Hand-over after visits to two school workshops and a joinery dealer.

They want a floor-standing machine that sands wood on a belt and on a disc. Now they queue at two old machines that fill a wall and leak dust. We expect to sell 1,500 a year.

What it must take or fit:
- Belts 152 x 1,219 mm, which vary by 5 mm in length, and self-adhesive 305 mm discs.
- A 120 V, 60 Hz, 15 A socket: no more than 12 A continuous. Staff must be able to lock it off.
- Collector hoses for a 50.8 mm spigot at the disc and a 60.3 mm one at the belt.
- Mitre gauges with a 19.05 x 9.5 mm bar, on both tables.

What it must do:
- Belt at 5 m/s or more; disc rim at 31 m/s or less.
- The belt works upright, level and locked anywhere between. It takes a 150 N push at mid-length.
- Disc table at least 400 x 200 mm, carrying 150 N; belt table at least 240 x 180 mm, carrying 100 N. Both tilt from square to 45 degrees down.
- No more than 2 mm between table and abrasive at any tilt, so that thin work isn't drawn in.
- Belt change without tools, with no more than 80 N by hand.
- Working surfaces 650 to 1,000 mm above the floor; height under 1,450 mm with the belt upright, to pass under wall cupboards; feet within 550 x 550 mm.
- Mass about 60 kg, for two people to lift.

Factory cost: 330 dollars at most.

We have machining, sheet-metal work, welding, powder coating and assembly in house. Foundries, moulders, pressworkers, forges, extruders, spring makers, platers and the usual catalogue suppliers are within a day's drive.

---

**One motor between two abrasives**

The socket sets the power. 120 V x 12 A is 1,440 VA, which buys about 1.1 kW at the shaft. At 1,720 rpm that is 1,100 / 180 = 6.1 N m. A 305 mm disc straight on this shaft runs at 3.14 x 0.305 x 28.7 = 27.5 m/s, and a 64 mm belt roller at 5.8 m/s. Both speeds suit, so I need no reduction. A 55 mm roller would just miss 5 m/s.

Two motors would share the same 12 A and cost more. One motor below, driving both through pulleys, adds shafts, bearings and guards. The cost limit decides for one motor with two shaft ends: disc on the left, belt on the right through a jaw coupling.

The belt length fixes the roller centres: 2 x 509 + 3.14 x 64 = 1,219 mm. With its guard the belt arm reaches 572 mm above the motor axis. An axis at bench height, 900 mm, would make the machine 1,472 mm tall. I put it at 718 mm, which gives 1,290 mm overall, a disc table at 718 and a belt table at 884 mm.

**An arm that swings about its own drive**

If the arm had a separate hinge, the coupling would part as the belt was laid back. So the arm turns about the drive axis itself. An iron connecting block carries a hollow spigot, 69.95 mm across, in a slit iron clamp. The coupling runs inside it. The spigot's end enters a 70.1 mm register in the motor, which lines up the shafts before the clamp is bolted down. This has a price: the motor's foot must be machined to the axis within 0.05 mm, a special order.

A 150 N push at mid-belt is 150 x 0.255 = 38 N m. The arm's weight, by estimate 18 kg at 230 mm, adds up to 40 N m near level. One M8 screw across the slit has to hold about 80 N m. A pin in a 90 degree track stops the arm upright and level.

The platen is a 3 mm steel channel with two cross channels welded between its cheeks, so that it doesn't twist. A graphite pad takes the belt's rub. The C45 drive shaft runs in two 6202 bearings, one in the block and one in an aluminium cap. Two dowels each locate block and cap in holes reamed in both cheeks after welding. The cap's bearing floats 0.5 mm each way.

The idler sits in a sprung yoke. The spring is 3.2 mm wire with 11 coils, 8.2 N/mm, pressed 36 mm: 295 N. The moving parts weigh some 26 N, which leaves 270 N on the upright belt. With half a turn of wrap and friction of 0.3, the roller can pull 0.44 x 270 = 119 N. I reckon the 150 N push drags with 0.4 on the work and 0.2 on the pad, 90 N. The motor could pull 6.1 / 0.032 = 191 N, so the belt slips before the motor stalls. A spring for full torque would need about 90 N at the lever, over the 80 N allowed, and would pull harder on jammed work. I keep the softer one.

Raising a hand lever runs a small bearing under a fixed ledge and past centre, and draws the idler down 13 mm. The hand also lifts the rod, so it needs about 295 x 30 / (182 - 30) = 58 N. For tracking, a nut on an M5 screw raises or lowers one end of the idler shaft.

**Two kinds of table hinge**

A table keeps its gap only if it turns about its own top edge, where no pin can stand. For the belt table I cut arcs about that edge in two 3 mm side plates; they ride on fixed bushes and are locked by knobs. The gap stays between 0.8 and 1.5 mm. The guide slots are open at the top, so with the knobs out the table swings off for a belt change.

The larger disc table turns on plain pivot screws in brackets beside the disc, 30 mm beyond its edge, toward the motor, and 21 mm below its top. That is simpler and stiff, but the gap opens from 1.5 mm at square to about 8 mm at the top edge. A lower guard backs this opening. Arcs would cure it, at the cost of longer plates under the heavier load.

Both tables are cast aluminium, ribbed below, with milled tops and 19.2 mm slots. With the arm level, a steel stop fence takes the belt table's place.

**What it stands on**

Motor and clamp need one flat plane, so they share the milled deck of a cast-iron base, 366 x 240 x 48 mm. Below it I want sheet, for cost and mass. Side walls and panels of 3 mm instead of 1.5 mm would add at least 0.73 m² x 1.5 mm x 7.85 = 8.6 kg. A folded channel under the cabinet top carries the base's feet near the arm.

The rear feet stand on an outrigger, a flat U of 6 mm steel, bolted under the plinth's rear corners by one M8 screw each. When the machine is about to tip, each rear foot carries 74 x 9.81 / 2 = 363 N, 66 mm behind the plinth's rim. That is 24 N m, or 80 MPa in a leg 50 mm wide. The rear feet are 6 mm lower than the front ones, so the machine stands level.

At 1,500 a year, the round-cornered top and plinth are drawn in one stroke and then pierced. The other sheet pieces are laser cut, and most are then folded, which asks for one thickness each and real bend radii. Base, clamp and block are sand cast, with draft and 2 mm of stock on machined faces. Disc and tables are gravity die cast. Shafts, rollers and cap are turned from bar. The two dust hoods and the switch box are moulded, with even 3 mm walls and draft; the disc's port points along the mould's pull, the belt's needs a slide. Motor, keyed switch, coupling, bearings, knobs, abrasives and fasteners are bought.

Assembly starts with plinth, outrigger, sides, panels and top. Then come base, brackets, disc guard, motor, switch box, disc hood, disc and lower guard. The arm is built on the bench with the clamp already on its spigot, pushed into the motor's register and bolted down. Belt, belt guards and tables go on last. The guard straps hold on the left only, so the belt comes off to the right.

**Against the brief**

- Belt and disc sizes: met; the idler can rise at least 8 mm, for a belt 16 mm longer.
- Speeds: met, 5.8 and 27.5 m/s.
- Supply: the motor is rated 12 A; to be tested under load. The switch has a removable key. It has no no-volt release, so a machine left on restarts when power returns. A lockable magnetic switch with no-volt release must replace it; whether it fits the 25 mm between the box's face and the motor is to be checked.
- Belt angles: met, through 90 degrees. Locking needs a hex key.
- 150 N at mid-belt: clamp and belt grip to be tested. The push tips the machine with 150 x 0.97 = 146 N m, and at the top of the belt with 150 x 1.2 = 180. With all feet under the plinth, the machine would weigh 73 kg and resist with only about 73 x 9.81 x 0.23 = 165 N m. So the rear feet stand 100 mm further back, on the outrigger: 74 x 9.81 x 0.33 = 240 N m.
- Table sizes: met, 445 x 240 and 268 x 215 mm. Tilt: met on both.
- Table loads: to be tested. 150 N on the disc table's outer edge asks 150 x 0.27 / 2 / 0.04 = 506 N of friction at each lock, and the table's own weight adds some 55 N. I expect about 560 N from a lever pulled with 50 N, which leaves no margin, and the table could drop beside the running disc. The locks must sit 55 mm from the axis that the gap asks for: 150 x 0.24 / 2 / 0.055 = 327 N, and 32 N for the table. On the belt table, 100 N at the outer edge asks 100 x 0.215 / 2 / 0.066 = 163 N at each knob, whose grip is still to be measured.
- Gap: met at the belt, 1.5 mm at most; missed at the tilted disc table, 8 mm. This table too must turn in arcs about its top edge, with a thinner lip and a flatter bevel beneath, or its 4.5 mm lip would strike the disc at about 20 degrees, and its nose the lower guard before 45. Brackets, tilt plates and lower guard have to be worked out together, so that they clear each other through the whole tilt.
- Hose spigots: met in size; how much dust escapes has to be tried with a collector running. The disc's stands only 6 mm from the cabinet's side, so a hose clamp's screw must face away from it. Mitre slots: met in width, with 0.15 mm of play; their depth equals the bar's, so they must be milled deeper, and its free sliding is to be tested.
- Belt change: no tools; 58 N by calculation, to be tested.
- Working heights, with the level belt at 751 mm: met. Height: met, 1,290 mm. Feet: met, within 482 x 542 mm over plinth and outrigger.
- Mass: missed. The specification keeps 60.5 kg as its target, but my estimate is about 74 kg. Iron and plate are the cause, and at 60 kg even the outrigger would leave little against a full push at the top of the belt: 60 x 9.81 x 0.33 = 194 N m to 180. Would the buyer take 74 kg if the arm comes off for lifting, which leaves 74 - 18 = 56 kg?
- Cost: not costed; parts, tooling and hours must be added up against the 330 dollars before release. One motor without reduction, the sheet cabinet and the plain disc-table pivots serve it, though the last must go.

The model that follows doesn't have the new switch, the disc table's arcs and locks or the deeper mitre slots yet; I won't release it without them, the costing and the buyer's answer on the mass.

design.py (build123d, millimetres) builds the pieces and their assembly, and ends with product, the parts list, where each made piece names the folder of its shop programs. Its other words: bodies: what moves as one, the first standing still; joins: how the copies of a body hold; joints: a tree, each at 0 in the pose drawn; after: joints that move first; holds_by: the pair that keeps a setting, or hand, or load; stops: copies that meet at the end of a range; couples: gears, screws, belts and cables; followers: pushed along until they touch; springs: their two ends; cables: drawn only; order: each copy with the way it comes from, and how far; show: about six seconds of the product at work; comes_out: pulls right out; beside: lies by the product; carries: the load of its use; yearly: how many are made in a year; spec: the ratings, loads, sizes and flows of such a product; turn: leaves its place by turning; tolerances: datums, sizes and fits that matter, by piece. Part 1 of 3:

FILE: design.py
"""Belt and disc sander: 6 x 48 in belt, 12 in disc, 1.5 hp motor, on a steel cabinet."""
from math import cos, degrees, radians, sin, tan

from build123d import *


FOIL, THIN, PAN, PLATE, THICK, HEAVY = 1, 1.5, 2, 3, 4, 6  # sheet
WALL = 3  # mouldings
STOCK, DIE_STOCK = 2, 1  # machining stock on sand and die castings

# Cabinet
CAB_W, CAB_D, CAB_R = 462, 440, 25
FOOT_H, PLINTH_Z, SEAM_Z, TOP_Z = 22, 104, 520, 595
LEDGE, PAN_EDGE = 10, 8
TOP_H = TOP_Z - SEAM_Z - 0.5  # the top rests on its rails, and its rim clears the panels
PANEL_W, PANEL_H = 396, SEAM_Z - PLINTH_Z
RETURN = (CAB_W - PANEL_W) / 2
SEAM_BOLT_IN, SEAM_BOLT_Z = 15, (50, PANEL_H - 50)
LIP_BOLT_IN, PLINTH_BOLT_Y = 18, 150
RECESS_W, RECESS_H, RECESS_Z = 60, 32, PANEL_H - 26
FOOT_IN, FOOT_PLATE = 34, 70
OUTRIGGER_REACH, OUTRIGGER_W, OUTRIGGER_TIE = 100, 50, 20  # the rear feet stand so far behind their plates
REAR_FOOT_X, REAR_FOOT_Y = CAB_W / 2 + LEDGE - FOOT_IN, CAB_D / 2 + LEDGE - FOOT_IN
BEAM_L, BEAM_W, BEAM_H = 420, 50, 30
NAME_W, NAME_H, NAME_Z, NAME_RIVETS = 240, 75, 285, (220, 56)

# Base and motor
AXIS_Y, AXIS_Z, AXIS_H = -50, 718, 75
DECK_Z = AXIS_Z - AXIS_H
BASE_X, BASE_L, BASE_W, BASE_H, DECK = -50, 366, 240, DECK_Z - TOP_Z, 11
BASE_BOLTS = (330, 204)
MOTOR_R, MOTOR_FROM, MOTOR_TO, MOTOR_SHAFT = 70, -223, 9, 16
REGISTER_D, REGISTER_X = 70.1, 5  # a recess in the motor's end shield centres the belt arm's spigot
KEY_L, KEYWAY = 16, 10.3  # parallel keys DIN 6885 5 x 5
MOTOR_BOLTS = [(x, y) for x in (-121, -61) for y in (-80, 80)]
BOND_MOTOR, BOND_BASE = (-91, 48, -62), (-20, 85)  # the lead that earths the painted base
BOX_X, BOX_TILT, BOX_TOP, BOX_RIM, BOX_DRAFT = -96, 40, 98, 21, 3
BOX_L, BOX_FRONT, BOX_BACK = 94, -65.5, 21
BOX_SEAT, BOX_LUG, BOX_LUG_Y, BOX_SCREWS = 68, (70, 20), 30, [(-25, 32), (25, 32)]
BOX_FRONT_SCREW_Z = 40  # holds the box down against a pull on the cord
SWITCH_Y, SWITCH_CUT, GLAND_Z, GLAND_HOLE = -8, (34, 20), 72, 16.2

# Disc
DISC_D, DISC_X, HUB_L, HUB_D, DISC_RECESS = 305, -261.5, 30, 44, (24, 7)
GUARD_X, GUARD_R, GUARD_FOOT_Y, GUARD_FOOT_W = -237, 160, 120, 64
GUARD_BOLT = (-248, -56)  # x, and height from the axis, of the lower guard's bolts
GUARD_EYE_R = 64  # lets air into the fan cowl, and keeps a finger from the ribs of the disc
FUNNEL_X, FUNNEL_Z, FUNNEL_W, FUNNEL_H = -262.5, 632, 57, 87
FUNNEL_PORT, FUNNEL_PORT_L = 50.8, 32  # for a 2 in hose; it points straight down, along the mould's pull
FUNNEL_SCREWS, FUNNEL_SCREW_Y, FUNNEL_EAR = (-235, -213), 168, (-266, -206)

# Tables: each turns about an axis that lies "edge" behind its edge and "drop" under its top, and is locked through a curved slot
TABLE_T, TABLE_GAP, TILT = 25, 1.5, 45
PAST_SQUARE, TABLE_SET = 2, 2  # degrees of slot beyond square, and the play with which the gap is set once at assembly
MITRE_X, MITRE_W, MITRE_D = -112, 19.2, 9.5  # 3/4 x 3/8 in mitre gauge bar
GROOVES, GROOVE_D = [MITRE_X + s * d for s in (-1, 1) for d in (30, 57, 84)], 0.8
BUSH_D, ARM_SCREW_IN, ARM_TIP, POINTER_L = 12, 13, 14, 14
DISC_TABLE = dict(length=445, width=240, half_span=190, edge=-30, drop=21, nose=(4.5, 45), screws=(-80, -195), head=62, slot=40, lock=10, pointer=63, bush=(0, 0))
# The belt table is a trunnion: bush and lock screw run in arcs about its edge, so the gap is the same at every tilt
BELT_TABLE = dict(length=268, width=215, half_span=101, edge=0, drop=0, nose=(1, 42), screws=(-48, -135), head=90, slot=66, lock=20, pointer=9, bush=(28, 65))
DISC_PIVOT_X = DISC_X - 1 - TABLE_GAP - DISC_TABLE["edge"]
BRACKET_BOLT_X = -165

# Belt arm, measured from the middle of the drive roller
BELT_X, BELT_W, BELT_T = 164, 152, 1
ROLLER_D, ROLLER_L, CROWN, CENTRES = 64, 155, 0.3, 509  # the belt is 1219 long inside
PLATEN_HALF, PLATEN_FRONT, PLATEN_BACK = 86, -31, 30
PAD_T = ROLLER_D / 2 + PLATEN_FRONT  # a graphite pad, level with the rollers, takes the belt's rub
BRACE_Z, BRACE_REACH = (58, 136), 54
CHEEK = BELT_TABLE["half_span"] - PLATEN_HALF
BELT_PIVOT = (-ROLLER_D / 2 - BELT_T - TABLE_GAP, 166)
CLAMP_X, CLAMP_W, CLAMP_R, CLAMP_BORE, CLAMP_SLIT = 45, 24, 54, 70, 4
CLAMP_LUG, CLAMP_SCREW_Y, CLAMP_FOOT, CLAMP_BOLTS = 35, 52, 12, (176, 38)
STOP_R, STOP_D, STOP_TRACK, STOP_DEPTH, SWING = 45, 8, 8.3, 6, 90
STOP_HOLE = (7.99, 16)  # blind: the pin is captive between its floor and the track
SHOULDER_Z = CLAMP_X + CLAMP_W / 2 + 0.1 - (BELT_X - PLATEN_HALF)
CIRCLIP_Z, SPIGOT_Z, SPIGOT_D = SHOULDER_Z - CLAMP_W - 0.2, REGISTER_X + 0.5 - (BELT_X - PLATEN_HALF), 69.95
CIRCLIP_GROOVE = (67, 2.65)  # DIN 471 70
BLOCK_SCREWS, SPACER_SCREWS = [(-15, 42), (15, 42), (15, 152)], [(15, 100), (15, 150)]
CAP_D, CAP_L, CAP_FLANGE, CAP_PCD, CAP_BOSS, CAP_EYE = 63, 14, 5, 52, 42, 24
DOWEL_D, DOWEL_L, DOWELS = 4, 8, [(0, -24), (0, 24)]  # two pins each set block and cap on the platen, so that their bearings are in line
DOWEL_TIGHT, DOWEL_SLIP, DOWEL_DEPTH = 3.99, 4.05, 7  # reamed: in block and cap, and in the cheeks; the depth of the block's holes
END_FLOAT = 0.5  # the bearing in the block locates the drive shaft; the one in the cap floats so far each way
DRIVE_BODY, DRIVE_BORE, DRIVE_END, SET_SCREW_Z, KEY_Z = 17.95, 18, -125, 50, -113
COUPLING_X, COUPLING_SCREW_X, COUPLING_HUB, HUB_SEAT = (10, 60), (18, 51), 17, 14.98
DRIVE_JOURNAL, DRIVE_SEAT = 15.01, 35.02  # bearings 6202: pressed on the shaft, sliding in their seats
DRIVE_EYE = 28  # the drive shaft's way through block and cheeks: their faces touch the bearing's outer ring only
IDLER_JOURNAL, IDLER_BORE = 11.99, 31.98  # bearings 6201: sliding on the shaft, pressed into the roller
IDLER_GROOVE, IDLER_SHIM = (11.5, 1.1), 1  # a circlip DIN 471 12 and a shim at the yoke's ear keep both bearings in the roller
IDLER_ENDS, IDLER_SHOULDER, IDLER_FLATS, IDLER_HOLLOW, TRACK_X = (-99, 105), -86.5, 9, 25, 98
YOKE_HALF, YOKE_W, YOKE_LIP, YOKE_DROP, TAB_DROP, TRACK_TRAVEL = 82, 50, 18, 55, 23, 2.3
IDLER_SLOT, SLOT_REACH = 12.4, 48  # guides the idler shaft in both cheeks
TAB_W, TAB_WINDOW = 11.5, (16, 36)  # under the shaft the right slot widens, so that the yoke's tab runs clear
ROD_D, ROD_HOLE, ROD_L, ROD_TAP, SPRING_L = 16, 16.3, 336, 16, 70
LEVER_Z, LEVER_Y, LEVER_W, LEVER_REST, LEVER_LIFT = 257, 9.7, 14, -33, 75
CAM_E, CAM_R, CAM_TOP = 40, 9.5, 63  # a bearing 626 on the lever's nose passes its top 12 degrees before the stop
CAM_FREE = 8  # lets the yoke rise 10, for a belt 20 longer than nominal
GUIDE_LOW = LEVER_Z + CAM_E * cos(radians(CAM_TOP)) + CAM_R + CAM_FREE
GUIDE_HIGH, CAM_TRACK = CENTRES - YOKE_DROP - SPRING_L, (84, 18)
RELEASE = LEVER_Z + CAM_E * cos(radians(LEVER_LIFT - CAM_TOP)) + CAM_R - GUIDE_LOW
GRIP_FROM, GRIP_TO, GRIP_WALL = 140, 225, 3.5  # the grip begins beyond the belt table's right tilt plate
REAR_Y, REAR_FROM, COVER_TOP, COVER_H, COVER_FRONT = 55, 30, 572, 85, -41
STRAP_Z, STRAP_KNOB_X, HOOD_KNOBS, COVER_KNOB = (181, 372), -20, [(-15, 52), (50, 52)], (0, 522)
GUARD_KNOBS = [*HOOD_KNOBS, *((STRAP_KNOB_X, z) for z in STRAP_Z), COVER_KNOB]
HOOD_TOP, HOOD_FRONT, HOOD_ENDS, HOOD_DRAFT = 70, -45, (-83, 82.5), 1
HOOD_LIP = 8  # stiffens the front wall's edge
HOOD_PORT, HOOD_PORT_Z, HOOD_PORT_L = 60.3, -67, 26  # 2-3/8 in hose

X, Y, Z = Vector(1, 0, 0), Vector(0, 1, 0), Vector(0, 0, 1)
ON, UNDER = (Align.CENTER, Align.CENTER, Align.MIN), (Align.CENTER, Align.CENTER, Align.MAX)
CUT, KEEP = Mode.SUBTRACT, Mode.INTERSECT


def swung(radius, angle):
    """A point at an angle from straight below a pivot."""
    return radius * sin(radians(angle)), -radius * cos(radians(angle))


def lock_at(table):
    return swung(table["slot"], table["lock"])


def bush_at(table):
    return swung(*table["bush"])


def pointer_at(table):
    return swung(table["head"] + POINTER_L, table["pointer"])


def corners(length, width):
    return [(a * length / 2, b * width / 2) for a in (-1, 1) for b in (-1, 1)]


def at(point, way=Z):
    return Plane(point, z_dir=way).location


def holes(points, way, d, length):
    """Cuts holes that reach length / 2 to each side of their points."""
    with Locations(*(at(p, way) for p in points)):
        Cylinder(d / 2, length, mode=CUT)


def flange(corner, out, up, length, height, t, relief=True):
    """Folds a flange toward up, with an inside radius of t, at the middle (corner) of the sheet's outside edge."""
    with BuildSketch(Plane(corner, out, up)) as notch:
        Rectangle(4 * t, length)
        if relief:
            with GridLocations(1, length + t, 1, 2):
                SlotOverall(6 * t, t)
    extrude(notch.sketch, t, dir=up, mode=CUT)
    with BuildSketch(Plane(corner, out, out.cross(up))) as section:
        with Locations((-2 * t, 2 * t)):
            Circle(2 * t)
            Circle(t, mode=CUT)
        Rectangle(2 * t, 2 * t, align=(Align.MAX, Align.MIN), mode=KEEP)
        with Locations((0, 2 * t)):
            Rectangle(t, height - 2 * t, align=(Align.MAX, Align.MIN))
    extrude(section.sketch, length / 2, both=True)


def turned(profile, mode=Mode.ADD):
    """Revolves a profile of (radius, z) about z."""
    with BuildSketch(Plane.XZ) as half:
        Polygon(*profile, align=None)
    revolve(half.sketch, Axis.Z, mode=mode)


# ---------------------------------------------------------------- cabinet

def pan_body(grow, height, inset=0):
    with BuildPart() as body:
        with BuildSketch(Plane.XY.offset(-inset)):
            RectangleRounded(CAB_W + 2 * (grow - inset), CAB_D + 2 * (grow - inset), CAB_R + grow - inset)
        extrude(amount=inset - height)
        fillet(body.edges().group_by(Axis.Z)[-1], PAN_EDGE - inset)
    return body.part


TOP_HOLES = [(BASE_X + x, AXIS_Y + y) for x, y in corners(*BASE_BOLTS)]
PLINTH_HOLES = corners(CAB_W - 2 * LIP_BOLT_IN, 2 * PLINTH_BOLT_Y)
PLINTH_WINDOW = (360, 340, 30)


def make_cabinet_top():
    with BuildPart() as top:
        add(pan_body(0, TOP_H))
        add(pan_body(0, TOP_H, PAN), mode=CUT)
        holes(TOP_HOLES, Z, 9, 10)
    return top.part


def make_plinth():
    with BuildPart() as plinth:
        add(pan_body(LEDGE, PLINTH_Z - FOOT_H))
        add(pan_body(LEDGE, PLINTH_Z - FOOT_H, PAN), mode=CUT)
        with BuildSketch():
            RectangleRounded(*PLINTH_WINDOW)
        extrude(amount=-PAN, mode=CUT)
        holes(PLINTH_HOLES, Z, 9, 10)
    return plinth.part


def make_foot_plate():
    """A gusset in each corner of the plinth, with a weld nut for the foot"""
    side = FOOT_IN - PAN
    with BuildPart() as plate:
        with BuildSketch() as outline:
            far = side - FOOT_PLATE
            Polygon((side, side), (far, side), (far, 12), (12, far), (side, far), align=None)
            fillet(outline.vertices().sort_by(Axis((0, 0, 0), (1, 1, 0)))[-1], CAB_R + LEDGE - PAN)
            Circle(4.5, mode=CUT)
        extrude(amount=THICK)
    return plate.part


def make_outrigger():
    """Bolted under the rear foot plates, it carries the rear feet further back, so that a push on the belt doesn't tip the machine"""
    with BuildPart() as plate:
        with BuildSketch():
            Rectangle(2 * REAR_FOOT_X, OUTRIGGER_TIE)
            with Locations(*((s * REAR_FOOT_X, OUTRIGGER_REACH / 2) for s in (-1, 1))):
                RectangleRounded(OUTRIGGER_W, OUTRIGGER_REACH + 32, 10)
            with Locations(*((s * REAR_FOOT_X, y) for s in (-1, 1) for y in (0, OUTRIGGER_REACH))):
                Circle(4.5, mode=CUT)
        extrude(amount=-HEAVY)
    return plate.part


def make_top_rail():
    """Welded inside the top's rim, with a weld nut for the bolt in the recess"""
    with BuildPart() as rail:
        with BuildSketch():
            RectangleRounded(2 * (LIP_BOLT_IN - PAN), 300, 2)
            Circle(4.5, mode=CUT)
        extrude(amount=THICK)
    return rail.part


def make_top_beam():
    """Spot welded under the top, it carries the base's feet below the belt arm"""
    with BuildPart() as beam:
        Box(BEAM_W, BEAM_L, PAN, align=UNDER)
        for s in (-1, 1):
            flange((s * BEAM_W / 2, 0, 0), s * X, -Z, BEAM_L, BEAM_H, PAN, relief=False)
        holes([(0, y) for _, y in TOP_HOLES[2:]], Z, 9, 10)
    return beam.part


def make_cabinet_side():
    with BuildPart() as side:
        with BuildSketch():
            with Locations((CAB_W / 2, 0)):
                RectangleRounded(CAB_W, CAB_D, CAB_R)
                RectangleRounded(CAB_W - 2 * THIN, CAB_D - 2 * THIN, CAB_R - THIN, mode=CUT)
            Rectangle(2 * RETURN, CAB_D + 2, mode=KEEP)
        extrude(amount=PANEL_H)
        for s in (-1, 1):
            flange((RETURN, s * CAB_D / 2, PANEL_H / 2), X, -s * Y, PANEL_H, 28, THIN, relief=False)
            flange((0, 0, PANEL_H * (s > 0)), s * Z, X, 370, 32, THIN)
        with BuildSketch(Plane.YZ):
            with Locations((0, RECESS_Z)):
                RectangleRounded(RECESS_W, RECESS_H, 2)
        extrude(amount=THIN, mode=CUT)
        holes([(RETURN, s * (CAB_D / 2 - SEAM_BOLT_IN), z) for s in (-1, 1) for z in SEAM_BOLT_Z], X, 9, 10)
        holes([(LIP_BOLT_IN, 0, PANEL_H), *((LIP_BOLT_IN, s * PLINTH_BOLT_Y, 0) for s in (-1, 1))], Z, 9, 10)
    return side.part


def make_recess_cup():
    """Closes the recess from behind; its back lies on z = 0."""
    width, height = RECESS_W + 6, RECESS_H + 6
    with BuildPart() as cup:
        with BuildSketch():
            Rectangle(width - 4 * THIN, height - 2 * THIN, align=(Align.CENTER, Align.MIN))
        extrude(amount=THIN)
        flange((0, -2 * THIN, 0), -Y, Z, width - 4 * THIN, 32, THIN, relief=False)
        for s in (-1, 1):
            flange((s * width / 2, height / 2 - THIN, 0), s * X, Z, height - 2 * THIN, 32, THIN, relief=False)
    return cup.part


def make_panel(rivets=False):
    with BuildPart() as panel:
        Box(PANEL_W, THIN, PANEL_H, align=(Align.CENTER, Align.MIN, Align.MIN))
        for s in (-1, 1):
            flange((s * PANEL_W / 2, 0, PANEL_H / 2), s * X, Y, PANEL_H, 28, THIN, relief=False)
        holes([(s * PANEL_W / 2, SEAM_BOLT_IN, z) for s in (-1, 1) for z in SEAM_BOLT_Z], X, 9, 10)
        if rivets:
            holes([(x, 0, NAME_Z + z) for x, z in corners(*NAME_RIVETS)], Y, 3.2, 10)
    return panel.part


def make_front_panel():
    return make_panel(rivets=True)


def make_name_plate():
    with BuildPart() as plate:
        with BuildSketch():
            RectangleRounded(NAME_W, NAME_H, 2)
            with Locations(*corners(*NAME_RIVETS)):
                Circle(1.6, mode=CUT)
        extrude(amount=FOIL)
    return plate.part


# ---------------------------------------------------------------- base and switch box

BASE_TAPS = [(x - BASE_X, y) for x, y in MOTOR_BOLTS + [(BRACKET_BOLT_X, s * BASE_BOLTS[1] / 2) for s in (-1, 1)]
             + [(CLAMP_X + x, y) for y, x in corners(*CLAMP_BOLTS)]]
BOND_TAP = (BOND_BASE[0] - BASE_X, BOND_BASE[1])


def base_casting():
    foot, wall, low = 33, 7, -BASE_H - STOCK
    with BuildPart() as casting:
        with BuildSketch(Plane.XY.offset(STOCK)):
            RectangleRounded(BASE_L, BASE_W, 8)
        extrude(amount=low - STOCK, taper=1.2)
        with BuildSketch(Plane.XY.offset(low)) as hollow:
            Rectangle(BASE_L - 2 * wall, BASE_W - 2 * foot)
            Rectangle(BASE_L - 2 * foot, BASE_W - 2 * wall)
            fillet(hollow.vertices(), 8)
        extrude(amount=-low - DECK, taper=2, mode=CUT)
        fillet(casting.faces().filter_by(Plane.XY).sort_by(Axis.Z)[1].edges(), 4)
        for size in ((BASE_L + 20, BASE_W - 2 * foot + 6), (BASE_L - 2 * foot + 6, BASE_W + 20)):
            with BuildSketch(Plane.XY.offset(low)):  # arches between the feet
                Rectangle(*size)
            extrude(amount=STOCK + 10, taper=8, mode=CUT)
    return casting.part


def make_base():
    with BuildPart() as base:
        add(base_casting())
        Box(BASE_L + 2, BASE_W + 2, BASE_H, align=UNDER, mode=KEEP)
        holes(corners(*BASE_BOLTS), Z, 9, 2 * BASE_H)
        holes(BASE_TAPS, Z, 8, 2 * DECK + 8)
        holes([BOND_TAP], Z, 4, 2 * DECK + 8)
    return base.part


def box_body(inset=0):
    with BuildPart() as body:
        with BuildSketch(Plane.XY.offset(BOX_TOP - inset)):
            with Locations((0, (BOX_FRONT + BOX_BACK) / 2)):
                Rectangle(BOX_L - 1.9 * inset, BOX_BACK - BOX_FRONT - 1.9 * inset)
        extrude(amount=BOX_RIM - BOX_TOP + inset, taper=-BOX_DRAFT)
        fillet([e for e in body.edges() if e.center().Z > BOX_RIM + 1], 5 - inset)
    return body.part


GLAND_FACE, SCREW_FACE = (Plane((0, BOX_FRONT - (BOX_TOP - z) * tan(radians(BOX_DRAFT)), z), X, (-Y).rotate(Axis.X, -BOX_DRAFT)) for z in (GLAND_Z, BOX_FRONT_SCREW_Z))


def make_switch_box(drilled=True):
    """Its rim sits on the motor, whose axis is x."""
    with BuildPart() as box:
        add(box_body())
        with BuildSketch(Plane.XY.offset(BOX_SEAT)):
            with Locations((0, BOX_LUG_Y)):
                RectangleRounded(*BOX_LUG, 3)
        extrude(amount=WALL)
        add(box_body(WALL), mode=CUT)
        Cylinder(MOTOR_R, 2 * BOX_L, rotation=(0, 90, 0), mode=CUT)
        with Locations((0, SWITCH_Y, BOX_TOP)):
            Box(*SWITCH_CUT, 4 * WALL, mode=CUT)
        holes([(x, y, BOX_SEAT) for x, y in BOX_SCREWS], Z, 4.5, 10)
        if drilled:
            holes([GLAND_FACE.origin], GLAND_FACE.z_dir, GLAND_HOLE, 10)
            holes([SCREW_FACE.origin], SCREW_FACE.z_dir, 4.5, 10)
    return box.part


# ---------------------------------------------------------------- disc

def disc_casting():
    rim, web = DISC_D / 2, 7
    with BuildPart() as casting:
        turned([(0, -DIE_STOCK), (rim + 1.5, -DIE_STOCK), (rim + 1, 12), (rim - 6, 12), (rim - 7, web), (HUB_D / 2 + 1, web),
                (HUB_D / 2, HUB_L + DIE_STOCK), (7, HUB_L + DIE_STOCK), (5.5, 5), (0, 5)])
        with BuildPart(mode=Mode.PRIVATE) as rib:
            with BuildSketch(Plane((HUB_D / 4 + 4, 0, web - 1))):
                Rectangle(rim - HUB_D / 4 - 7, 7, align=(Align.MIN, Align.CENTER))
            extrude(amount=HUB_L - web, taper=3)
            split(bisect_by=Plane((HUB_D / 2, 0, 24), z_dir=Z.rotate(Axis.Y, 5.8)), keep=Keep.BOTTOM)
        with PolarLocations(0, 6, start_angle=30):
            add(rib.part)
        fillet(casting.edges().filter_by_position(Axis.Z, web - 0.1, web + 0.1), 2)
    return casting.part


def make_disc():
    with BuildPart() as disc:
        add(disc_casting())
        Cylinder(DISC_D / 2, HUB_L, align=ON, mode=KEEP)
        Cylinder(DISC_RECESS[0] / 2, DISC_RECESS[1], align=ON, mode=CUT)
        Cylinder(MOTOR_SHAFT / 2, HUB_L, align=ON, mode=CUT)
        Box(KEYWAY, 5, HUB_L, align=(Align.MIN, Align.CENTER, Align.MIN), mode=CUT)
    return disc.part


GUARD_DROP = AXIS_H - THICK

def arch(radius):
    with BuildSketch() as outline:
        with BuildLine():
            Polyline((-radius, 0), (-radius, -GUARD_DROP), (radius, -GUARD_DROP), (radius, 0))
            CenterArc((0, 0), radius, 0, 180)
        make_face()
    return outline.sketch


def make_guard_plate():
    with BuildPart() as plate:
        with BuildSketch():
            add(arch(GUARD_R))
            Circle(GUARD_EYE_R, mode=CUT)
        extrude(amount=PLATE)
        for s in (-1, 1):
            flange((s * GUARD_FOOT_Y, -GUARD_DROP, 0), -Y, Z, GUARD_FOOT_W, 45, PLATE)
        holes([(s * BASE_BOLTS[1] / 2, -GUARD_DROP, BASE_X - BASE_BOLTS[0] / 2 - GUARD_X) for s in (-1, 1)], Y, 9, 10)
    return plate.part


def make_guard_band():
    with BuildPart() as band:
        with BuildSketch(Plane.XY.offset(5)):
            add(arch(GUARD_R + THIN))
            add(arch(GUARD_R), mode=CUT)
        extrude(amount=-25)
        holes([(0, GUARD_BOLT[1], GUARD_BOLT[0] - GUARD_X)], X, 8.7, 3 * GUARD_R)  # for clinch nuts M6
    return band.part


LOWER_X = DISC_X - 1 - TABLE_GAP - PAN
LOWER_TOP = DISC_TABLE["drop"] * (1 / cos(radians(TILT)) - 1) + (LOWER_X - DISC_PIVOT_X) * tan(radians(TILT))  # flush with the table at full tilt

def make_lower_guard():
    """Covers the disc from the hood up to the table, and backs the gap that opens as the table tilts"""
    half, low, bend, reach = GUARD_R + THIN + PAN, FUNNEL_Z - AXIS_Z, 2 * PAN, 28
    height, middle = LOWER_TOP - low - bend, (LOWER_TOP + low + bend) / 2
    with BuildPart() as guard:
        with Locations((0, middle)):
            Box(2 * (half - bend), height, PAN, align=ON)
        flange((0, low, PAN), -Y, -Z, 2 * (half - bend), LOWER_X - FUNNEL_X + FUNNEL_W / 2, PAN, relief=False)  # shuts the hood's mouth
        for s in (-1, 1):
            flange((s * half, middle, 0), s * X, Z, height, reach, PAN, relief=False)
        with BuildSketch(Plane.YZ):
            with Locations((low, reach)):  # clears the brackets' feet
                RectangleRounded(34, 10, 2)
        extrude(amount=half, both=True, mode=CUT)
        holes([(0, GUARD_BOLT[1], GUARD_BOLT[0] - LOWER_X)], X, 6.6, 2 * half)
    return guard.part


FUNNEL_OUTLET = Plane((0, 0, -FUNNEL_H), Y, -Z)
FUNNEL_BOSSES = [(x - FUNNEL_X, s * FUNNEL_SCREW_Y) for x in FUNNEL_SCREWS for s in (-1, 1)]


def funnel_body(inset=0):
    with BuildPart() as body:
        with BuildSketch():
            RectangleRounded(FUNNEL_W - 2 * inset, 326 - 3.5 * inset, 6 - inset)
        with BuildSketch(Plane.XY.offset(inset - FUNNEL_H)):
            RectangleRounded(FUNNEL_W - 3.5 - 2 * inset, 74 - 0.6 * inset, 6 - inset)
        loft(ruled=True)
    return body.part


def port(outlet, d, length, bore=False):
    """A tapered hose spigot of d at its root, or its bore through the wall behind."""
    slope = tan(radians(0.6)) * (1 if bore else -1)
    radius, back = d / 2 - WALL * bore, 2 * WALL * bore
    with BuildPart(outlet.offset(-back)) as body:
        Cone(radius - slope * back, radius + slope * length, back + length, align=ON)
    return body.part


def make_disc_hood():
    (left, right), rise = FUNNEL_EAR, DECK_Z - FUNNEL_Z
    ears = [((left + right) / 2 - FUNNEL_X, s * FUNNEL_SCREW_Y) for s in (-1, 1)]
    with BuildPart() as hood:
        add(funnel_body())
        add(port(FUNNEL_OUTLET, FUNNEL_PORT, FUNNEL_PORT_L))
        with BuildSketch():
            RectangleRounded(FUNNEL_W, 334, 6)
            with Locations(*ears):
                RectangleRounded(right - left, 20, 4)
        extrude(amount=-WALL)
        with BuildSketch():  # a rib ties each pair of bosses to the rim
            with Locations(*ears):
                SlotOverall(right - left - 6, WALL)
        extrude(amount=rise, taper=0.6)
        add(funnel_body(WALL), mode=CUT)
        add(port(FUNNEL_OUTLET, FUNNEL_PORT, FUNNEL_PORT_L, bore=True), mode=CUT)
        with Locations(*FUNNEL_BOSSES):
            Cone(4.6, 4.3, rise, align=ON)
            Cone(1.6, 1.72, rise, align=ON, mode=CUT)
    return hood.part


# ---------------------------------------------------------------- tables

def table_screws(table):
    return [(u - table["edge"], s * (table["half_span"] - ARM_SCREW_IN)) for u in table["screws"] for s in (-1, 1)]


def table_casting(table):
    """The top is z = 0, the edge toward the abrasive is x = 0; ribbed below"""
    length, width, rib_y = table["length"], table["width"], table["half_span"] - ARM_SCREW_IN
    top, rim, low, (land, bevel) = 6, 6, -TABLE_T - DIE_STOCK, table["nose"]
    nose = (-low - land) / tan(radians(bevel)) + 5
    bays = round(rib_y / 55)
    ribs = [rim / 2 - length / 2, *(rib_y * (2 * k / bays - 1) for k in range(bays + 1)), length / 2 - rim / 2]
    with BuildPart() as casting:
        with BuildSketch(Plane.XY.offset(DIE_STOCK)):
            RectangleRounded(width, length, 3, align=(Align.MAX, Align.CENTER))
        extrude(amount=low - DIE_STOCK, taper=2)
        with BuildSketch(Plane.XY.offset(low)):
            for a, b in zip(ribs, ribs[1:]):
                with Locations((rim - width, (a + b) / 2)):
                    RectangleRounded(width - rim - nose, b - a - 5, 5, align=(Align.MIN, Align.CENTER))
        extrude(amount=-low - top, taper=3, mode=CUT)
        with BuildSketch(Plane.XZ):
            with Locations((MITRE_X, -3)):  # the beam under the mitre slot
                Trapezoid(36, 12, 75, rotation=180, align=(Align.CENTER, Align.MIN))
        extrude(amount=length / 2 - 3, both=True)
        fillet(casting.edges().filter_by_position(Axis.Z, -top - 0.1, -top + 0.1), 2)
        with Locations(*((x, y, low) for x, y in table_screws(table))):
            Cone(6.5, 8, -low - 2, align=ON)
        split(bisect_by=Plane((0, 0, -land), z_dir=X.rotate(Axis.Y, 90 - bevel)), keep=Keep.BOTTOM)  # clears the abrasive at full tilt
    return casting.part


def make_table(table):
    with BuildPart() as part:
        add(table_casting(table))
        Box(3 * table["width"], 2 * table["length"], TABLE_T, align=UNDER, mode=KEEP)
        with BuildSketch(Plane.XZ):
            with Locations((MITRE_X, 0)):
                Rectangle(MITRE_W, 2 * MITRE_D)
            with Locations(*((x, 0) for x in GROOVES)):
                RegularPolygon(GROOVE_D, 4)
        extrude(amount=table["length"], both=True, mode=CUT)
        holes([(x, y, -TABLE_T) for x, y in table_screws(table)], Z, 6, 2 * 13)
    return part.part


def make_disc_table():
    return make_table(DISC_TABLE)


def make_belt_table():
    return make_table(BELT_TABLE)


def seat(table):
    """The table's underside, from its axis."""
    return table["drop"] - TABLE_T


def curved_slot(radius, start, end, width):
    """A slot between two angles from straight below the origin."""
    with BuildLine(mode=Mode.PRIVATE) as track:
        CenterArc((0, 0), radius, start - 90, end - start)
    return SlotArc(track.edge(), width, mode=Mode.PRIVATE)


def tilt_arm(table, upper, arc, lower, guide, side, tab=0):
    """A plate about its axis with a flange under the table: upper edge, an arc, lower edge, and the cut for the bush. Its inner face is y = 0."""
    tip, root, head, under = table["screws"][1] - 15, table["screws"][0] + 14, table["head"], seat(table)
    lock = curved_slot(table["slot"], table["lock"] + PAST_SQUARE, table["lock"] - TILT, 8.3)
    with BuildPart() as arm:
        with BuildSketch(Plane.XZ):
            with BuildLine():
                Polyline(swung(head, arc[1]), *lower, (tip, under - ARM_TIP), (tip, under), *upper, swung(head, arc[0]))
                CenterArc((0, 0), head, arc[0] - 90, arc[1] - arc[0])
            make_face()
            add([guide, lock], mode=CUT)
        extrude(amount=PLATE, dir=-Y)
        flange(((tip + root) / 2, -PLATE, under), Z, Y, root - tip, 25, PLATE)
        if tab:
            flange((0, -PLATE, table["drop"]), Z, Y, tab, 25, PLATE, relief=False)
        with BuildSketch(Plane.XY.offset(under)):
            with Locations(*((u, ARM_SCREW_IN) for u in table["screws"])):
                SlotCenterToCenter(2 * TABLE_SET, 6.6)
        extrude(amount=-PLATE, mode=CUT)
    return arm.part if side < 0 else mirror(arm.part, Plane.XZ)


def make_disc_arm(side):
    under, top = seat(DISC_TABLE), DISC_TABLE["drop"]
    upper = [(-42, under), (-20, 14), (-20, top), (20, top), (20, 14)]
    return tilt_arm(DISC_TABLE, upper, (80, -20), [(-70, -49), (-105, under - ARM_TIP)], Circle(BUSH_D / 2), side, tab=40)


def make_belt_arm(side):
    """The slot for the bush is open at the top: with the two knobs out, the table swings up and off"""
    under, (radius, angle) = seat(BELT_TABLE), BELT_TABLE["bush"]
    guide = curved_slot(radius, 100, angle - TILT - 2, BUSH_D)
    return tilt_arm(BELT_TABLE, [(-24, under), (3, -1), (43, -1), (35, -34)], (30, -44), [(-80, under - ARM_TIP)], guide, side)


FENCE_H, FENCE_L, FENCE_TOP = 45, 190, 6  # its face stands FENCE_TOP beyond the table's axis


def make_stop_fence():
    """Takes the belt table's place when the arm lies level: it fits over the right bush and is held by the right lock knob"""
    with BuildPart() as fence:
        with BuildSketch(Plane.XZ):
            Polygon((-FENCE_H, FENCE_TOP), (-FENCE_H, -25), (8, -76), (40, -76), (40, FENCE_TOP), align=None)
        extrude(amount=HEAVY, dir=-Y)
        flange((-FENCE_H / 2, -HEAVY, FENCE_TOP), Z, Y, FENCE_H, FENCE_L, HEAVY)
        for (x, z), d in ((bush_at(BELT_TABLE), 2 * BUSH_PROFILE[-2][0] + 0.3), (lock_at(BELT_TABLE), 8.5)):
            holes([(x, 0, z)], Y, d, 2 * HEAVY)
    return fence.part


BRACKET_FOOT, BRACKET_NUTS = DISC_TABLE["drop"] - AXIS_H, [(0, 0), lock_at(DISC_TABLE)]  # weld nuts for the pivot and the lock


def make_bracket(side):
    back, front, span = 94, -8, DISC_TABLE["half_span"]
    with BuildPart() as bracket:
        with BuildSketch(Plane.XZ):
            with BuildLine():
                Polyline((-14, 0), (front, BRACKET_FOOT + 10), (front, BRACKET_FOOT), (back, BRACKET_FOOT), (back, -34))
                RadiusArc((back, -34), (27, 25), -85)
                Polyline((27, 25), (22, 14), (0, 14))
                CenterArc((0, 0), 14, 90, 90)
            make_face()
        extrude(amount=THICK, dir=Y)
        flange(((front + back) / 2, 0, BRACKET_FOOT), -Z, Y, back - front, 102, THICK, relief=False)
        holes([(x, 0, z) for x, z in BRACKET_NUTS], Y, 9, 2 * THICK)
        if side < 0:
            x, z = pointer_at(DISC_TABLE)
            holes([(x, 0, z)], Y, 4, 2 * THICK)
        holes([(x - DISC_PIVOT_X, span - BASE_BOLTS[1] / 2, BRACKET_FOOT) for x in (BASE_X - BASE_BOLTS[0] / 2, BRACKET_BOLT_X)], Z, 9, 10)
        holes([(x - DISC_PIVOT_X, span - FUNNEL_SCREW_Y, BRACKET_FOOT) for x in FUNNEL_SCREWS], Z, 4.5, 10)
    return bracket.part if side < 0 else mirror(bracket.part, Plane.XZ)


BUSH_PROFILE = [(4.1, 0), (5.9, 0), (5.9, PLATE + 0.5), (8, PLATE + 0.5), (8, PLATE + 2), (4.1, PLATE + 2)]


def make_pivot_bush():
    with BuildPart() as bush:
        turned(BUSH_PROFILE)
    return bush.part


TICKS = [(a - TILT / 2, 7 if a % 15 == 0 else 4) for a in range(0, TILT + 1, 5)]  # angle, length


def make_scale(table, ticks=TICKS):
    head = table["head"]
    with BuildPart() as strip:
        with BuildSketch():
            Circle(head)
            Circle(head - 12, mode=CUT)
            Polygon((0, 0), swung(2 * head, -TILT / 2 - 3), swung(2 * head, TILT / 2 + 3), align=None, mode=KEEP)
        extrude(amount=FOIL)
        for angle, length in ticks:
            with Locations(Location((*swung(head, angle), FOIL), angle)):
                Box(0.3, 2 * length, 0.6, mode=CUT)
    return strip.part


def make_pointer():
    reach = POINTER_L - 0.5
    with BuildPart() as pointer:
        with BuildSketch():
            Circle(5)
            Polygon((5, 0), (0.5, reach), (-0.5, reach), (-5, 0), align=None)
            Circle(2.25, mode=CUT)
        extrude(amount=THIN)
    return pointer.part


# ---------------------------------------------------------------- arm pivot and drive

CLAMP_PAD = (76, 8)  # the machined bolt pads begin so far from the middle and from the web


def clamp_casting():
    sole = -AXIS_H + CLAMP_FOOT
    with BuildPart() as casting:
        with BuildSketch():
            Circle(CLAMP_R)
        extrude(amount=CLAMP_W / 2 + STOCK, both=True, taper=2)
        with BuildSketch():
            with Locations((0, CLAMP_SCREW_Y - 4)):  # the lugs reach so far round the ring that the screw's seats leave it whole
                RectangleRounded(2 * CLAMP_LUG + 2 * STOCK, 40, 4)
        extrude(amount=CLAMP_W / 2 - 1, both=True, taper=2)
        with BuildSketch():
            Polygon((-48, 20), (-94, sole - 4), (94, sole - 4), (48, 20), align=None)
        extrude(amount=5, both=True, taper=2)
        with BuildSketch():
            with Locations((0, sole - CLAMP_FOOT / 2)):
                RectangleRounded(204, CLAMP_FOOT + 2 * STOCK, 3)
        extrude(amount=30, both=True, taper=1.5)
        core = CLAMP_BORE / 2 - STOCK
        turned([(0, -20), (core, -20), (core - 1, 0), (core, 20), (0, 20)], CUT)
    return casting.part


def make_pivot_clamp():
    sole = -AXIS_H + CLAMP_FOOT
    with BuildPart() as clamp:
        add(clamp_casting())
        split(bisect_by=Plane((0, -AXIS_H, 0), z_dir=Y))
        for s in (-1, 1):
            with BuildSketch(Plane.XY.offset(s * CLAMP_W / 2)):
                Circle(CLAMP_R + 2)
            extrude(amount=s * 5, mode=CUT)
            with BuildSketch(Plane.XY.offset(s * CLAMP_PAD[1])):
                with Locations(*((k * (CLAMP_PAD[0] + 15), sole + 6) for k in (-1, 1))):
                    SlotOverall(42, 12)
            extrude(amount=s * 30, mode=CUT)
        with BuildSketch():
            Circle(CLAMP_BORE / 2)
            with Locations((0, CLAMP_R)):
                Rectangle(CLAMP_SLIT, CLAMP_R)
            with Locations(*((s * (CLAMP_LUG + 5), CLAMP_SCREW_Y + 6) for s in (-1, 1))):  # seats for the clamp screw
                SlotOverall(38, 10, rotation=90)
        extrude(amount=CLAMP_W, both=True, mode=CUT)
        with BuildSketch(Plane.XY.offset(CLAMP_W / 2)):  # the track of the stop pin
            with BuildLine(mode=Mode.PRIVATE) as track:
                CenterArc((0, 0), STOP_R, -90 - SWING / 2, SWING)
            SlotArc(track.edge(), STOP_TRACK)
        extrude(amount=-STOP_DEPTH, mode=CUT)
        holes([(x, sole, z) for x, z in corners(*CLAMP_BOLTS)], Y, 9, 2 * CLAMP_FOOT)
        holes([(-CLAMP_LUG, CLAMP_SCREW_Y, 0)], X, 9, 2 * CLAMP_LUG)
        holes([(CLAMP_LUG, CLAMP_SCREW_Y, 0)], X, 8, 2 * CLAMP_LUG)
    return clamp.part


BLOCK_W, BLOCK_TOP = 60, BELT_PIVOT[1]
BUSH_AT, LOCK_AT, POINTER_AT = (tuple(p + q for p, q in zip(BELT_PIVOT, place(BELT_TABLE))) for place in (bush_at, lock_at, pointer_at))
KEY_HOLE_D, KEY_HOLE = 7, (0, SPIGOT_D / 2, COUPLING_SCREW_X[1] - (BELT_X - PLATEN_HALF))  # reaches the driven hub's set screw; the clamp covers it


def block_casting():
    with BuildPart() as casting:
        with BuildSketch(Plane.XY.offset(STOCK)):
            RectangleRounded(BLOCK_W, BLOCK_TOP, 8, align=(Align.CENTER, Align.MIN))
        extrude(amount=-CHEEK - 2 * STOCK, taper=2)
        spigot, end = SPIGOT_D / 2 + STOCK, SPIGOT_Z - STOCK
        turned([(0, STOCK), (CLAMP_R, STOCK), (CLAMP_R - 1, SHOULDER_Z - STOCK), (spigot + 1.2, SHOULDER_Z - STOCK), (spigot, end),
                (25, end), (23, -19), (20, -16), (0, -16)])
    return casting.part


def make_connecting_block():
    """Its face on the platen is z = 0; its spigot reaches into the motor's end shield, and shuts the coupling in."""
    with BuildPart() as block:
        add(block_casting())
        Box(400, 400, -SPIGOT_Z, align=UNDER, mode=KEEP)
        spigot, groove, far = SPIGOT_D / 2, CIRCLIP_GROOVE[0] / 2, CIRCLIP_Z - CIRCLIP_GROOVE[1]
        turned([(200, -CHEEK), (CLAMP_R + 0.5, -CHEEK), (CLAMP_R + 0.5, SHOULDER_Z), (spigot, SHOULDER_Z), (spigot, CIRCLIP_Z), (groove, CIRCLIP_Z),
                (groove, far), (spigot, far), (spigot, SPIGOT_Z), (200, SPIGOT_Z)], CUT)
        holes([(0, 0)], Z, DRIVE_SEAT, 2 * 11)
        holes([(0, 0)], Z, DRIVE_EYE, 40)
        holes(DOWELS, Z, DOWEL_TIGHT, 2 * DOWEL_DEPTH)
        holes([*BLOCK_SCREWS, BUSH_AT, LOCK_AT], Z, 8, 50)
        holes([KEY_HOLE], Y, KEY_HOLE_D, 30)
        holes([POINTER_AT], Z, 4, 50)
        holes([(*swung(STOP_R, SWING / 2), SHOULDER_Z)], Z, STOP_HOLE[0], 2 * STOP_HOLE[1])
    return block.part


SPACER_SIZE, SPACER_Z, SINK_D = (60, 80), BLOCK_TOP - 40, 18.4


def make_spacer_block():
    """Carries the right tilt plate"""
    with BuildPart() as block:
        with Locations((0, SPACER_Z)):
            Box(*SPACER_SIZE, CHEEK, align=ON)
        holes([BUSH_AT, LOCK_AT], Z, 8, 2 * CHEEK)
        with Locations(*((*p, CHEEK) for p in SPACER_SCREWS)):
            CounterSinkHole(4.5, SINK_D / 2, counter_sink_angle=90)
    return block.part


CAP_SCREWS, CAP_DEPTH = [swung(CAP_PCD / 2, a) for a in (45, 135, 225, 315)], 11 + 2 * END_FLOAT


def make_bearing_cap():
    """Holds a bearing 6202"""
    with BuildPart() as cap:
        rim, seat, boss, eye = CAP_D / 2, DRIVE_SEAT / 2, CAP_BOSS / 2, CAP_EYE / 2
        turned([(seat, 0), (rim, 0), (rim, CAP_FLANGE), (boss, CAP_FLANGE), (boss, CAP_L - 0.5), (boss - 0.5, CAP_L), (eye, CAP_L), (eye, CAP_DEPTH), (seat, CAP_DEPTH)])
        holes(CAP_SCREWS, Z, 5.5, 2 * CAP_L)
        holes(DOWELS, Z, DOWEL_TIGHT, 2 * CAP_L)
    return cap.part


DRIVE_SHOULDERS, JOURNAL_FROM = (-PLATEN_HALF, PLATEN_HALF + END_FLOAT), -PLATEN_HALF - 13


def make_drive_shaft():
    """Journals for two bearings 6202, a keyway for the coupling and flats for the roller's set screws"""
    body, r, hub, (left, right) = DRIVE_BODY / 2, DRIVE_JOURNAL / 2, HUB_SEAT / 2, DRIVE_SHOULDERS
    with BuildPart() as shaft:
        turned([(0, DRIVE_END), (7, DRIVE_END), (hub, DRIVE_END + 0.5), (hub, JOURNAL_FROM), (r, JOURNAL_FROM), (r, left), (body, left), (body, right),
                (r, right), (r, right + 10.5), (7, right + 11), (0, right + 11)])
        with BuildSketch(Plane.YZ.offset(4.5)):
            with Locations((0, KEY_Z)):
                SlotOverall(KEY_L, 5, rotation=90)
        extrude(amount=5, mode=CUT)
        with Locations(*((body, 0, s * SET_SCREW_Z) for s in (-1, 1))):
            Box(2 * (body - 7.5), DRIVE_BODY, 12, mode=CUT)
    return shaft.part


CROWN_FLAT = 30


def roller_body():
    r, end = ROLLER_D / 2, ROLLER_L / 2
    half = [(r, CROWN_FLAT), (r - CROWN, end - 1), (r - CROWN - 1, end), (0, end)]
    turned([(x, -z) for x, z in half[::-1]] + half)


def make_drive_roller():
    """Crowned so that the belt keeps to the middle"""
    with BuildPart() as roller:
        roller_body()
        holes([(0, 0)], Z, DRIVE_BORE, ROLLER_L)
        holes([(ROLLER_D / 2, 0, s * SET_SCREW_Z) for s in (-1, 1)], X, 8, ROLLER_D)
    return roller.part


def make_idler_roller():
    """With seats for two bearings 6201"""
    with BuildPart() as roller:
        roller_body()
        holes([(0, 0)], Z, IDLER_HOLLOW, ROLLER_L)
        with Locations(*(at((0, 0, s * ROLLER_L / 2), s * Z) for s in (-1, 1))):
            CounterSinkHole(IDLER_BORE / 2, IDLER_BORE / 2 + 0.5, 10, 90)
    return roller.part


IDLER_SEAT, FLATS_FROM = ROLLER_L / 2 - 10, PLATEN_HALF + 1
FLOAT_SEAT, CLIP_X = END_FLOAT - IDLER_SEAT, ROLLER_L / 2 + 0.1  # the left bearing floats; the right one lies between shoulder and circlip


def make_idler_shaft():
    (left, right), r = IDLER_ENDS, IDLER_JOURNAL / 2
    with BuildPart() as shaft:
        turned([(0, left), (3.2, left), (4, left + 0.8), (4, IDLER_SHOULDER - 2.5), (3, IDLER_SHOULDER - 2.5), (3, IDLER_SHOULDER), (5.5, IDLER_SHOULDER),
                (r, IDLER_SHOULDER + 0.5), (r, FLOAT_SEAT), (7.5, FLOAT_SEAT), (7.5, IDLER_SEAT), (r, IDLER_SEAT), (r, right - 0.5), (5.5, right), (0, right)])
        with Locations((0, 0, CLIP_X)):
            add(ring(IDLER_GROOVE[0], 2 * r + 1, IDLER_GROOVE[1]), mode=CUT)
        with Locations(*((0, s * (IDLER_FLATS / 2 + 2), FLATS_FROM) for s in (-1, 1))):
            Box(14, 4, 30, align=ON, mode=CUT)
        holes([(0, 0, TRACK_X)], Y, 5.5, 12)
    return shaft.part


# ---------------------------------------------------------------- platen and tension

def lever_edge(angle, side):
    """Where the lever's upper (1) or lower (-1) edge leaves the platen, above its pivot."""
    return PLATEN_HALF * tan(radians(angle)) + side * LEVER_W / 2 / cos(radians(angle))


FACE_FROM, FACE_TO = 20, CENTRES - 34

def make_platen():
    ear = PLATEN_FRONT + 2 * PLATE + 1
    with BuildPart() as platen:
        with Locations((0, PLATEN_FRONT, FACE_FROM)):
            Box(2 * PLATEN_HALF, PLATE, FACE_TO - FACE_FROM, align=(Align.CENTER, Align.MIN, Align.MIN))
        for s in (-1, 1):
            flange((s * PLATEN_HALF, PLATEN_FRONT, (FACE_FROM + FACE_TO) / 2), s * X, Y, FACE_TO - FACE_FROM, PLATEN_BACK - PLATEN_FRONT, PLATE, relief=False)
            with BuildSketch(Plane.YZ.offset(s * PLATEN_HALF)) as cheek:
                Polygon((ear, FACE_FROM), (ear, -30), (PLATEN_BACK, -30), (PLATEN_BACK, CENTRES + 20), (ear, CENTRES + 20), align=None)
                fillet([v for v in cheek.vertices() if v.Y != FACE_FROM], 12)
            extrude(amount=-s * PLATE)
        with BuildSketch(Plane.YZ):
            Circle(DRIVE_EYE / 2)
            with Locations((0, CENTRES)):
                RectangleRounded(IDLER_SLOT, 2 * SLOT_REACH, 3)
        extrude(amount=PLATEN_HALF, both=True, mode=CUT)
        with BuildSketch(Plane.YZ):
            with Locations((0, CENTRES - SLOT_REACH - 1)):
                RectangleRounded(*TAB_WINDOW, 6, align=(Align.CENTER, Align.MIN))
        extrude(amount=PLATEN_HALF, mode=CUT)
        low, high = lever_edge(LEVER_REST, -1), lever_edge(LEVER_REST + LEVER_LIFT, 1) - RELEASE
        with Locations((PLATEN_HALF, LEVER_Y + HEAVY / 2, LEVER_Z + low)):  # its ends stop the lever
            Box(10, HEAVY + 2, high - low, align=ON, mode=CUT)
        holes([(-PLATEN_HALF, *p) for p in BLOCK_SCREWS] + [(PLATEN_HALF, *p) for p in SPACER_SCREWS], X, 9, 10)
        holes([(PLATEN_HALF, *p) for p in CAP_SCREWS], X, 5.5, 10)
        holes([(0, *p) for p in DOWELS], X, DOWEL_SLIP, 2 * PLATEN_HALF)
    return platen.part


def cross_member(low, high, lower_flange):
    """A channel welded between the platen's cheeks, clear of its face; the rod runs in the upper flange."""
    width = 2 * (PLATEN_HALF - PLATE)
    with BuildPart() as member:
        with Locations((0, PLATEN_BACK, low)):
            Box(width, PLATE, high - low, align=(Align.CENTER, Align.MAX, Align.MIN))
        flange((0, PLATEN_BACK, high), Z, -Y, width, BRACE_REACH, PLATE, relief=False)
        flange((0, PLATEN_BACK, low), -Z, -Y, *(lower_flange or (width, BRACE_REACH)), PLATE, relief=bool(lower_flange))
        holes([(0, 0, high)], Z, ROD_HOLE, 10)
    return member.part


def make_rod_guide():
    """The spring sits on it, and the lever's roller runs under it"""
    return cross_member(GUIDE_LOW, GUIDE_HIGH, CAM_TRACK)


def make_platen_brace():
    """Closes the arm to a box beside the connecting block, so that it doesn't twist, and guides the rod's lower end"""
    return cross_member(*BRACE_Z, None)


def make_guard_strap():
    corner = (-PLATEN_HALF - HEAVY, REAR_Y + HEAVY, 0)
    with BuildPart() as strap:
        with Locations(corner):
            Box(HEAVY, 67, 22, align=(Align.MIN, Align.MAX, Align.CENTER))
        flange(corner, Y, X, 22, STRAP_KNOB_X + 12 - corner[0], HEAVY, relief=False)
        holes([(STRAP_KNOB_X, REAR_Y, 0)], Y, 7, 2 * HEAVY)
    return strap.part


def make_yoke():
    """About the idler's axis; two lips stiffen its bridge. The shaft rocks in the left ear; the right one ends in a tab for the tracking screw"""
    with BuildPart() as yoke:
        with Locations((0, 0, -YOKE_DROP)):
            Box(2 * YOKE_HALF, YOKE_W, PLATE, align=ON)
        for s, top in ((-1, 14), (1, -TAB_DROP)):
            flange((s * YOKE_HALF, 0, -YOKE_DROP), s * X, Z, YOKE_W, YOKE_DROP + top, PLATE, relief=False)
            flange((0, s * YOKE_W / 2, -YOKE_DROP), s * Y, Z, 2 * YOKE_HALF - 26, YOKE_LIP, PLATE)
        holes([(-YOKE_HALF, 0, 0.2)], X, 12.4, 10)
        flange((YOKE_HALF - PLATE, 0, -TAB_DROP), Z, X, TAB_W, TRACK_X + 7 - YOKE_HALF + PLATE, PLATE)
        holes([(0, 0, -YOKE_DROP)], Z, 9, 10)
        holes([(TRACK_X, 0, -TAB_DROP)], Z, 5.5, 10)
    return yoke.part


ROD_PIVOT = LEVER_Z - (CENTRES - YOKE_DROP)


def make_yoke_rod():
    """Carries the yoke and the lever's pivot"""
    r = ROD_D / 2
    with BuildPart() as rod:
        turned([(0, 0), (r - 0.5, 0), (r, -0.5), (r, 1 - ROD_L), (r - 1, -ROD_L), (0, -ROD_L)])
        holes([(0, 0, 0)], Z, 8, 2 * ROD_TAP)
        holes([(0, 0, ROD_PIVOT)], Y, 8, ROD_D)
    return rod.part


SPRING_D, SPRING_WIRE, SPRING_COILS, SPRING_FREE = 26, 3.2, 11, 106  # 295 N on the idler


def make_spring():
    return ring(SPRING_D - 2 * SPRING_WIRE, SPRING_D, SPRING_L)


def paddle(grow):
    """The outline of the lever's tang, or of the grip round it."""
    with BuildSketch() as outline:
        w, end = LEVER_W / 2 + grow, GRIP_TO - GRIP_WALL + grow
        Polygon((GRIP_FROM, -w), (end - 30, -w - 4), (end, -w - 2), (end, w + 2), (end - 30, w + 4), (GRIP_FROM, w), align=None)
        fillet(outline.vertices().group_by(Axis.X)[-1], 5 + grow)
        fillet([v for v in outline.vertices() if abs(v.X - end + 30) < 1], 100)
    return outline.sketch


NOSE = swung(CAM_E, 180 - CAM_TOP - LEVER_REST)


def make_tension_lever():
    with BuildPart() as lever:
        with BuildSketch():
            Rectangle(GRIP_FROM, LEVER_W, align=(Align.MIN, Align.CENTER))
            add(paddle(0))
            Circle(12)
            SlotCenterPoint((NOSE[0] / 2, NOSE[1] / 2), NOSE, 2 * (CAM_R - 2))
            Polygon((0, -12), (60, -LEVER_W / 2), (60, LEVER_W / 2), (NOSE[0] + 5, NOSE[1]), (0, 0), align=None)
            Circle(4.2, mode=CUT)
        extrude(amount=HEAVY / 2, both=True)
        holes([NOSE], Z, 6, HEAVY)
    return lever.part


def make_grip():
    with BuildPart() as grip:
        extrude(paddle(GRIP_WALL), HEAVY / 2 + GRIP_WALL, both=True, taper=2)
        fillet([e for e in grip.edges() if abs(e.center().Z) > HEAVY / 2 + GRIP_WALL - 0.1 and e.center().X > GRIP_FROM + 1], 4)
        add(make_tension_lever(), mode=CUT)
    return grip.part


# ---------------------------------------------------------------- belt guards

def make_rear_guard():
    half, height = PLATEN_HALF - PLATE, COVER_TOP - 6 - REAR_FROM
    with BuildPart() as guard:
        with Locations((0, REAR_Y, REAR_FROM)):
            Box(2 * half, THIN, height, align=(Align.CENTER, Align.MAX, Align.MIN))
        for s in (-1, 1):
            flange((s * half, REAR_Y, REAR_FROM + height / 2), s * X, -Y, height, REAR_Y - PLATEN_BACK - 1, THIN, relief=False)
        holes([(x, REAR_Y, z) for x, z in GUARD_KNOBS], Y, 8.7, 10)  # for clinch nuts M6
    return guard.part


def make_idler_guard():
    half, back, bend = PLATEN_HALF + 0.5 + THIN, REAR_Y + THIN, 2 * THIN
    middle, depth = (COVER_FRONT + back) / 2, back - COVER_FRONT
    with BuildPart() as guard:
        with Locations((0, middle, COVER_TOP)):
            Box(2 * half - 2 * bend, depth - 2 * bend, THIN, align=UNDER)
        for s, y in ((-1, COVER_FRONT), (1, back)):
            flange((s * half, middle, COVER_TOP), s * X, -Z, depth - 2 * bend, COVER_H, THIN, relief=False)
            flange((0, y, COVER_TOP), s * Y, -Z, 2 * half - 2 * bend, COVER_H, THIN, relief=False)
            with Locations((0, y - s * THIN / 2, COVER_TOP - bend - 1)):  # the ends lap the sides
                Box(2 * half, THIN, COVER_H - bend - 1, align=UNDER)
        with BuildSketch(Plane.YZ):  # clears the idler shaft's ends
            with Locations((6, COVER_TOP - COVER_H)):
                RectangleRounded(48, 2 * 47, 4)
        extrude(amount=half, both=True, mode=CUT)
        holes([(COVER_KNOB[0], back, COVER_KNOB[1])], Y, 7, 10)
    return guard.part


HOOD_OUTLET = Plane((HOOD_ENDS[1], 0, HOOD_PORT_Z), Y, X)


def hood_back(z):
    """The outside of the hood's rear wall, whose inside lies on the rear guard."""
    return REAR_Y + WALL + (z - REAR_FROM) * tan(radians(HOOD_DRAFT))
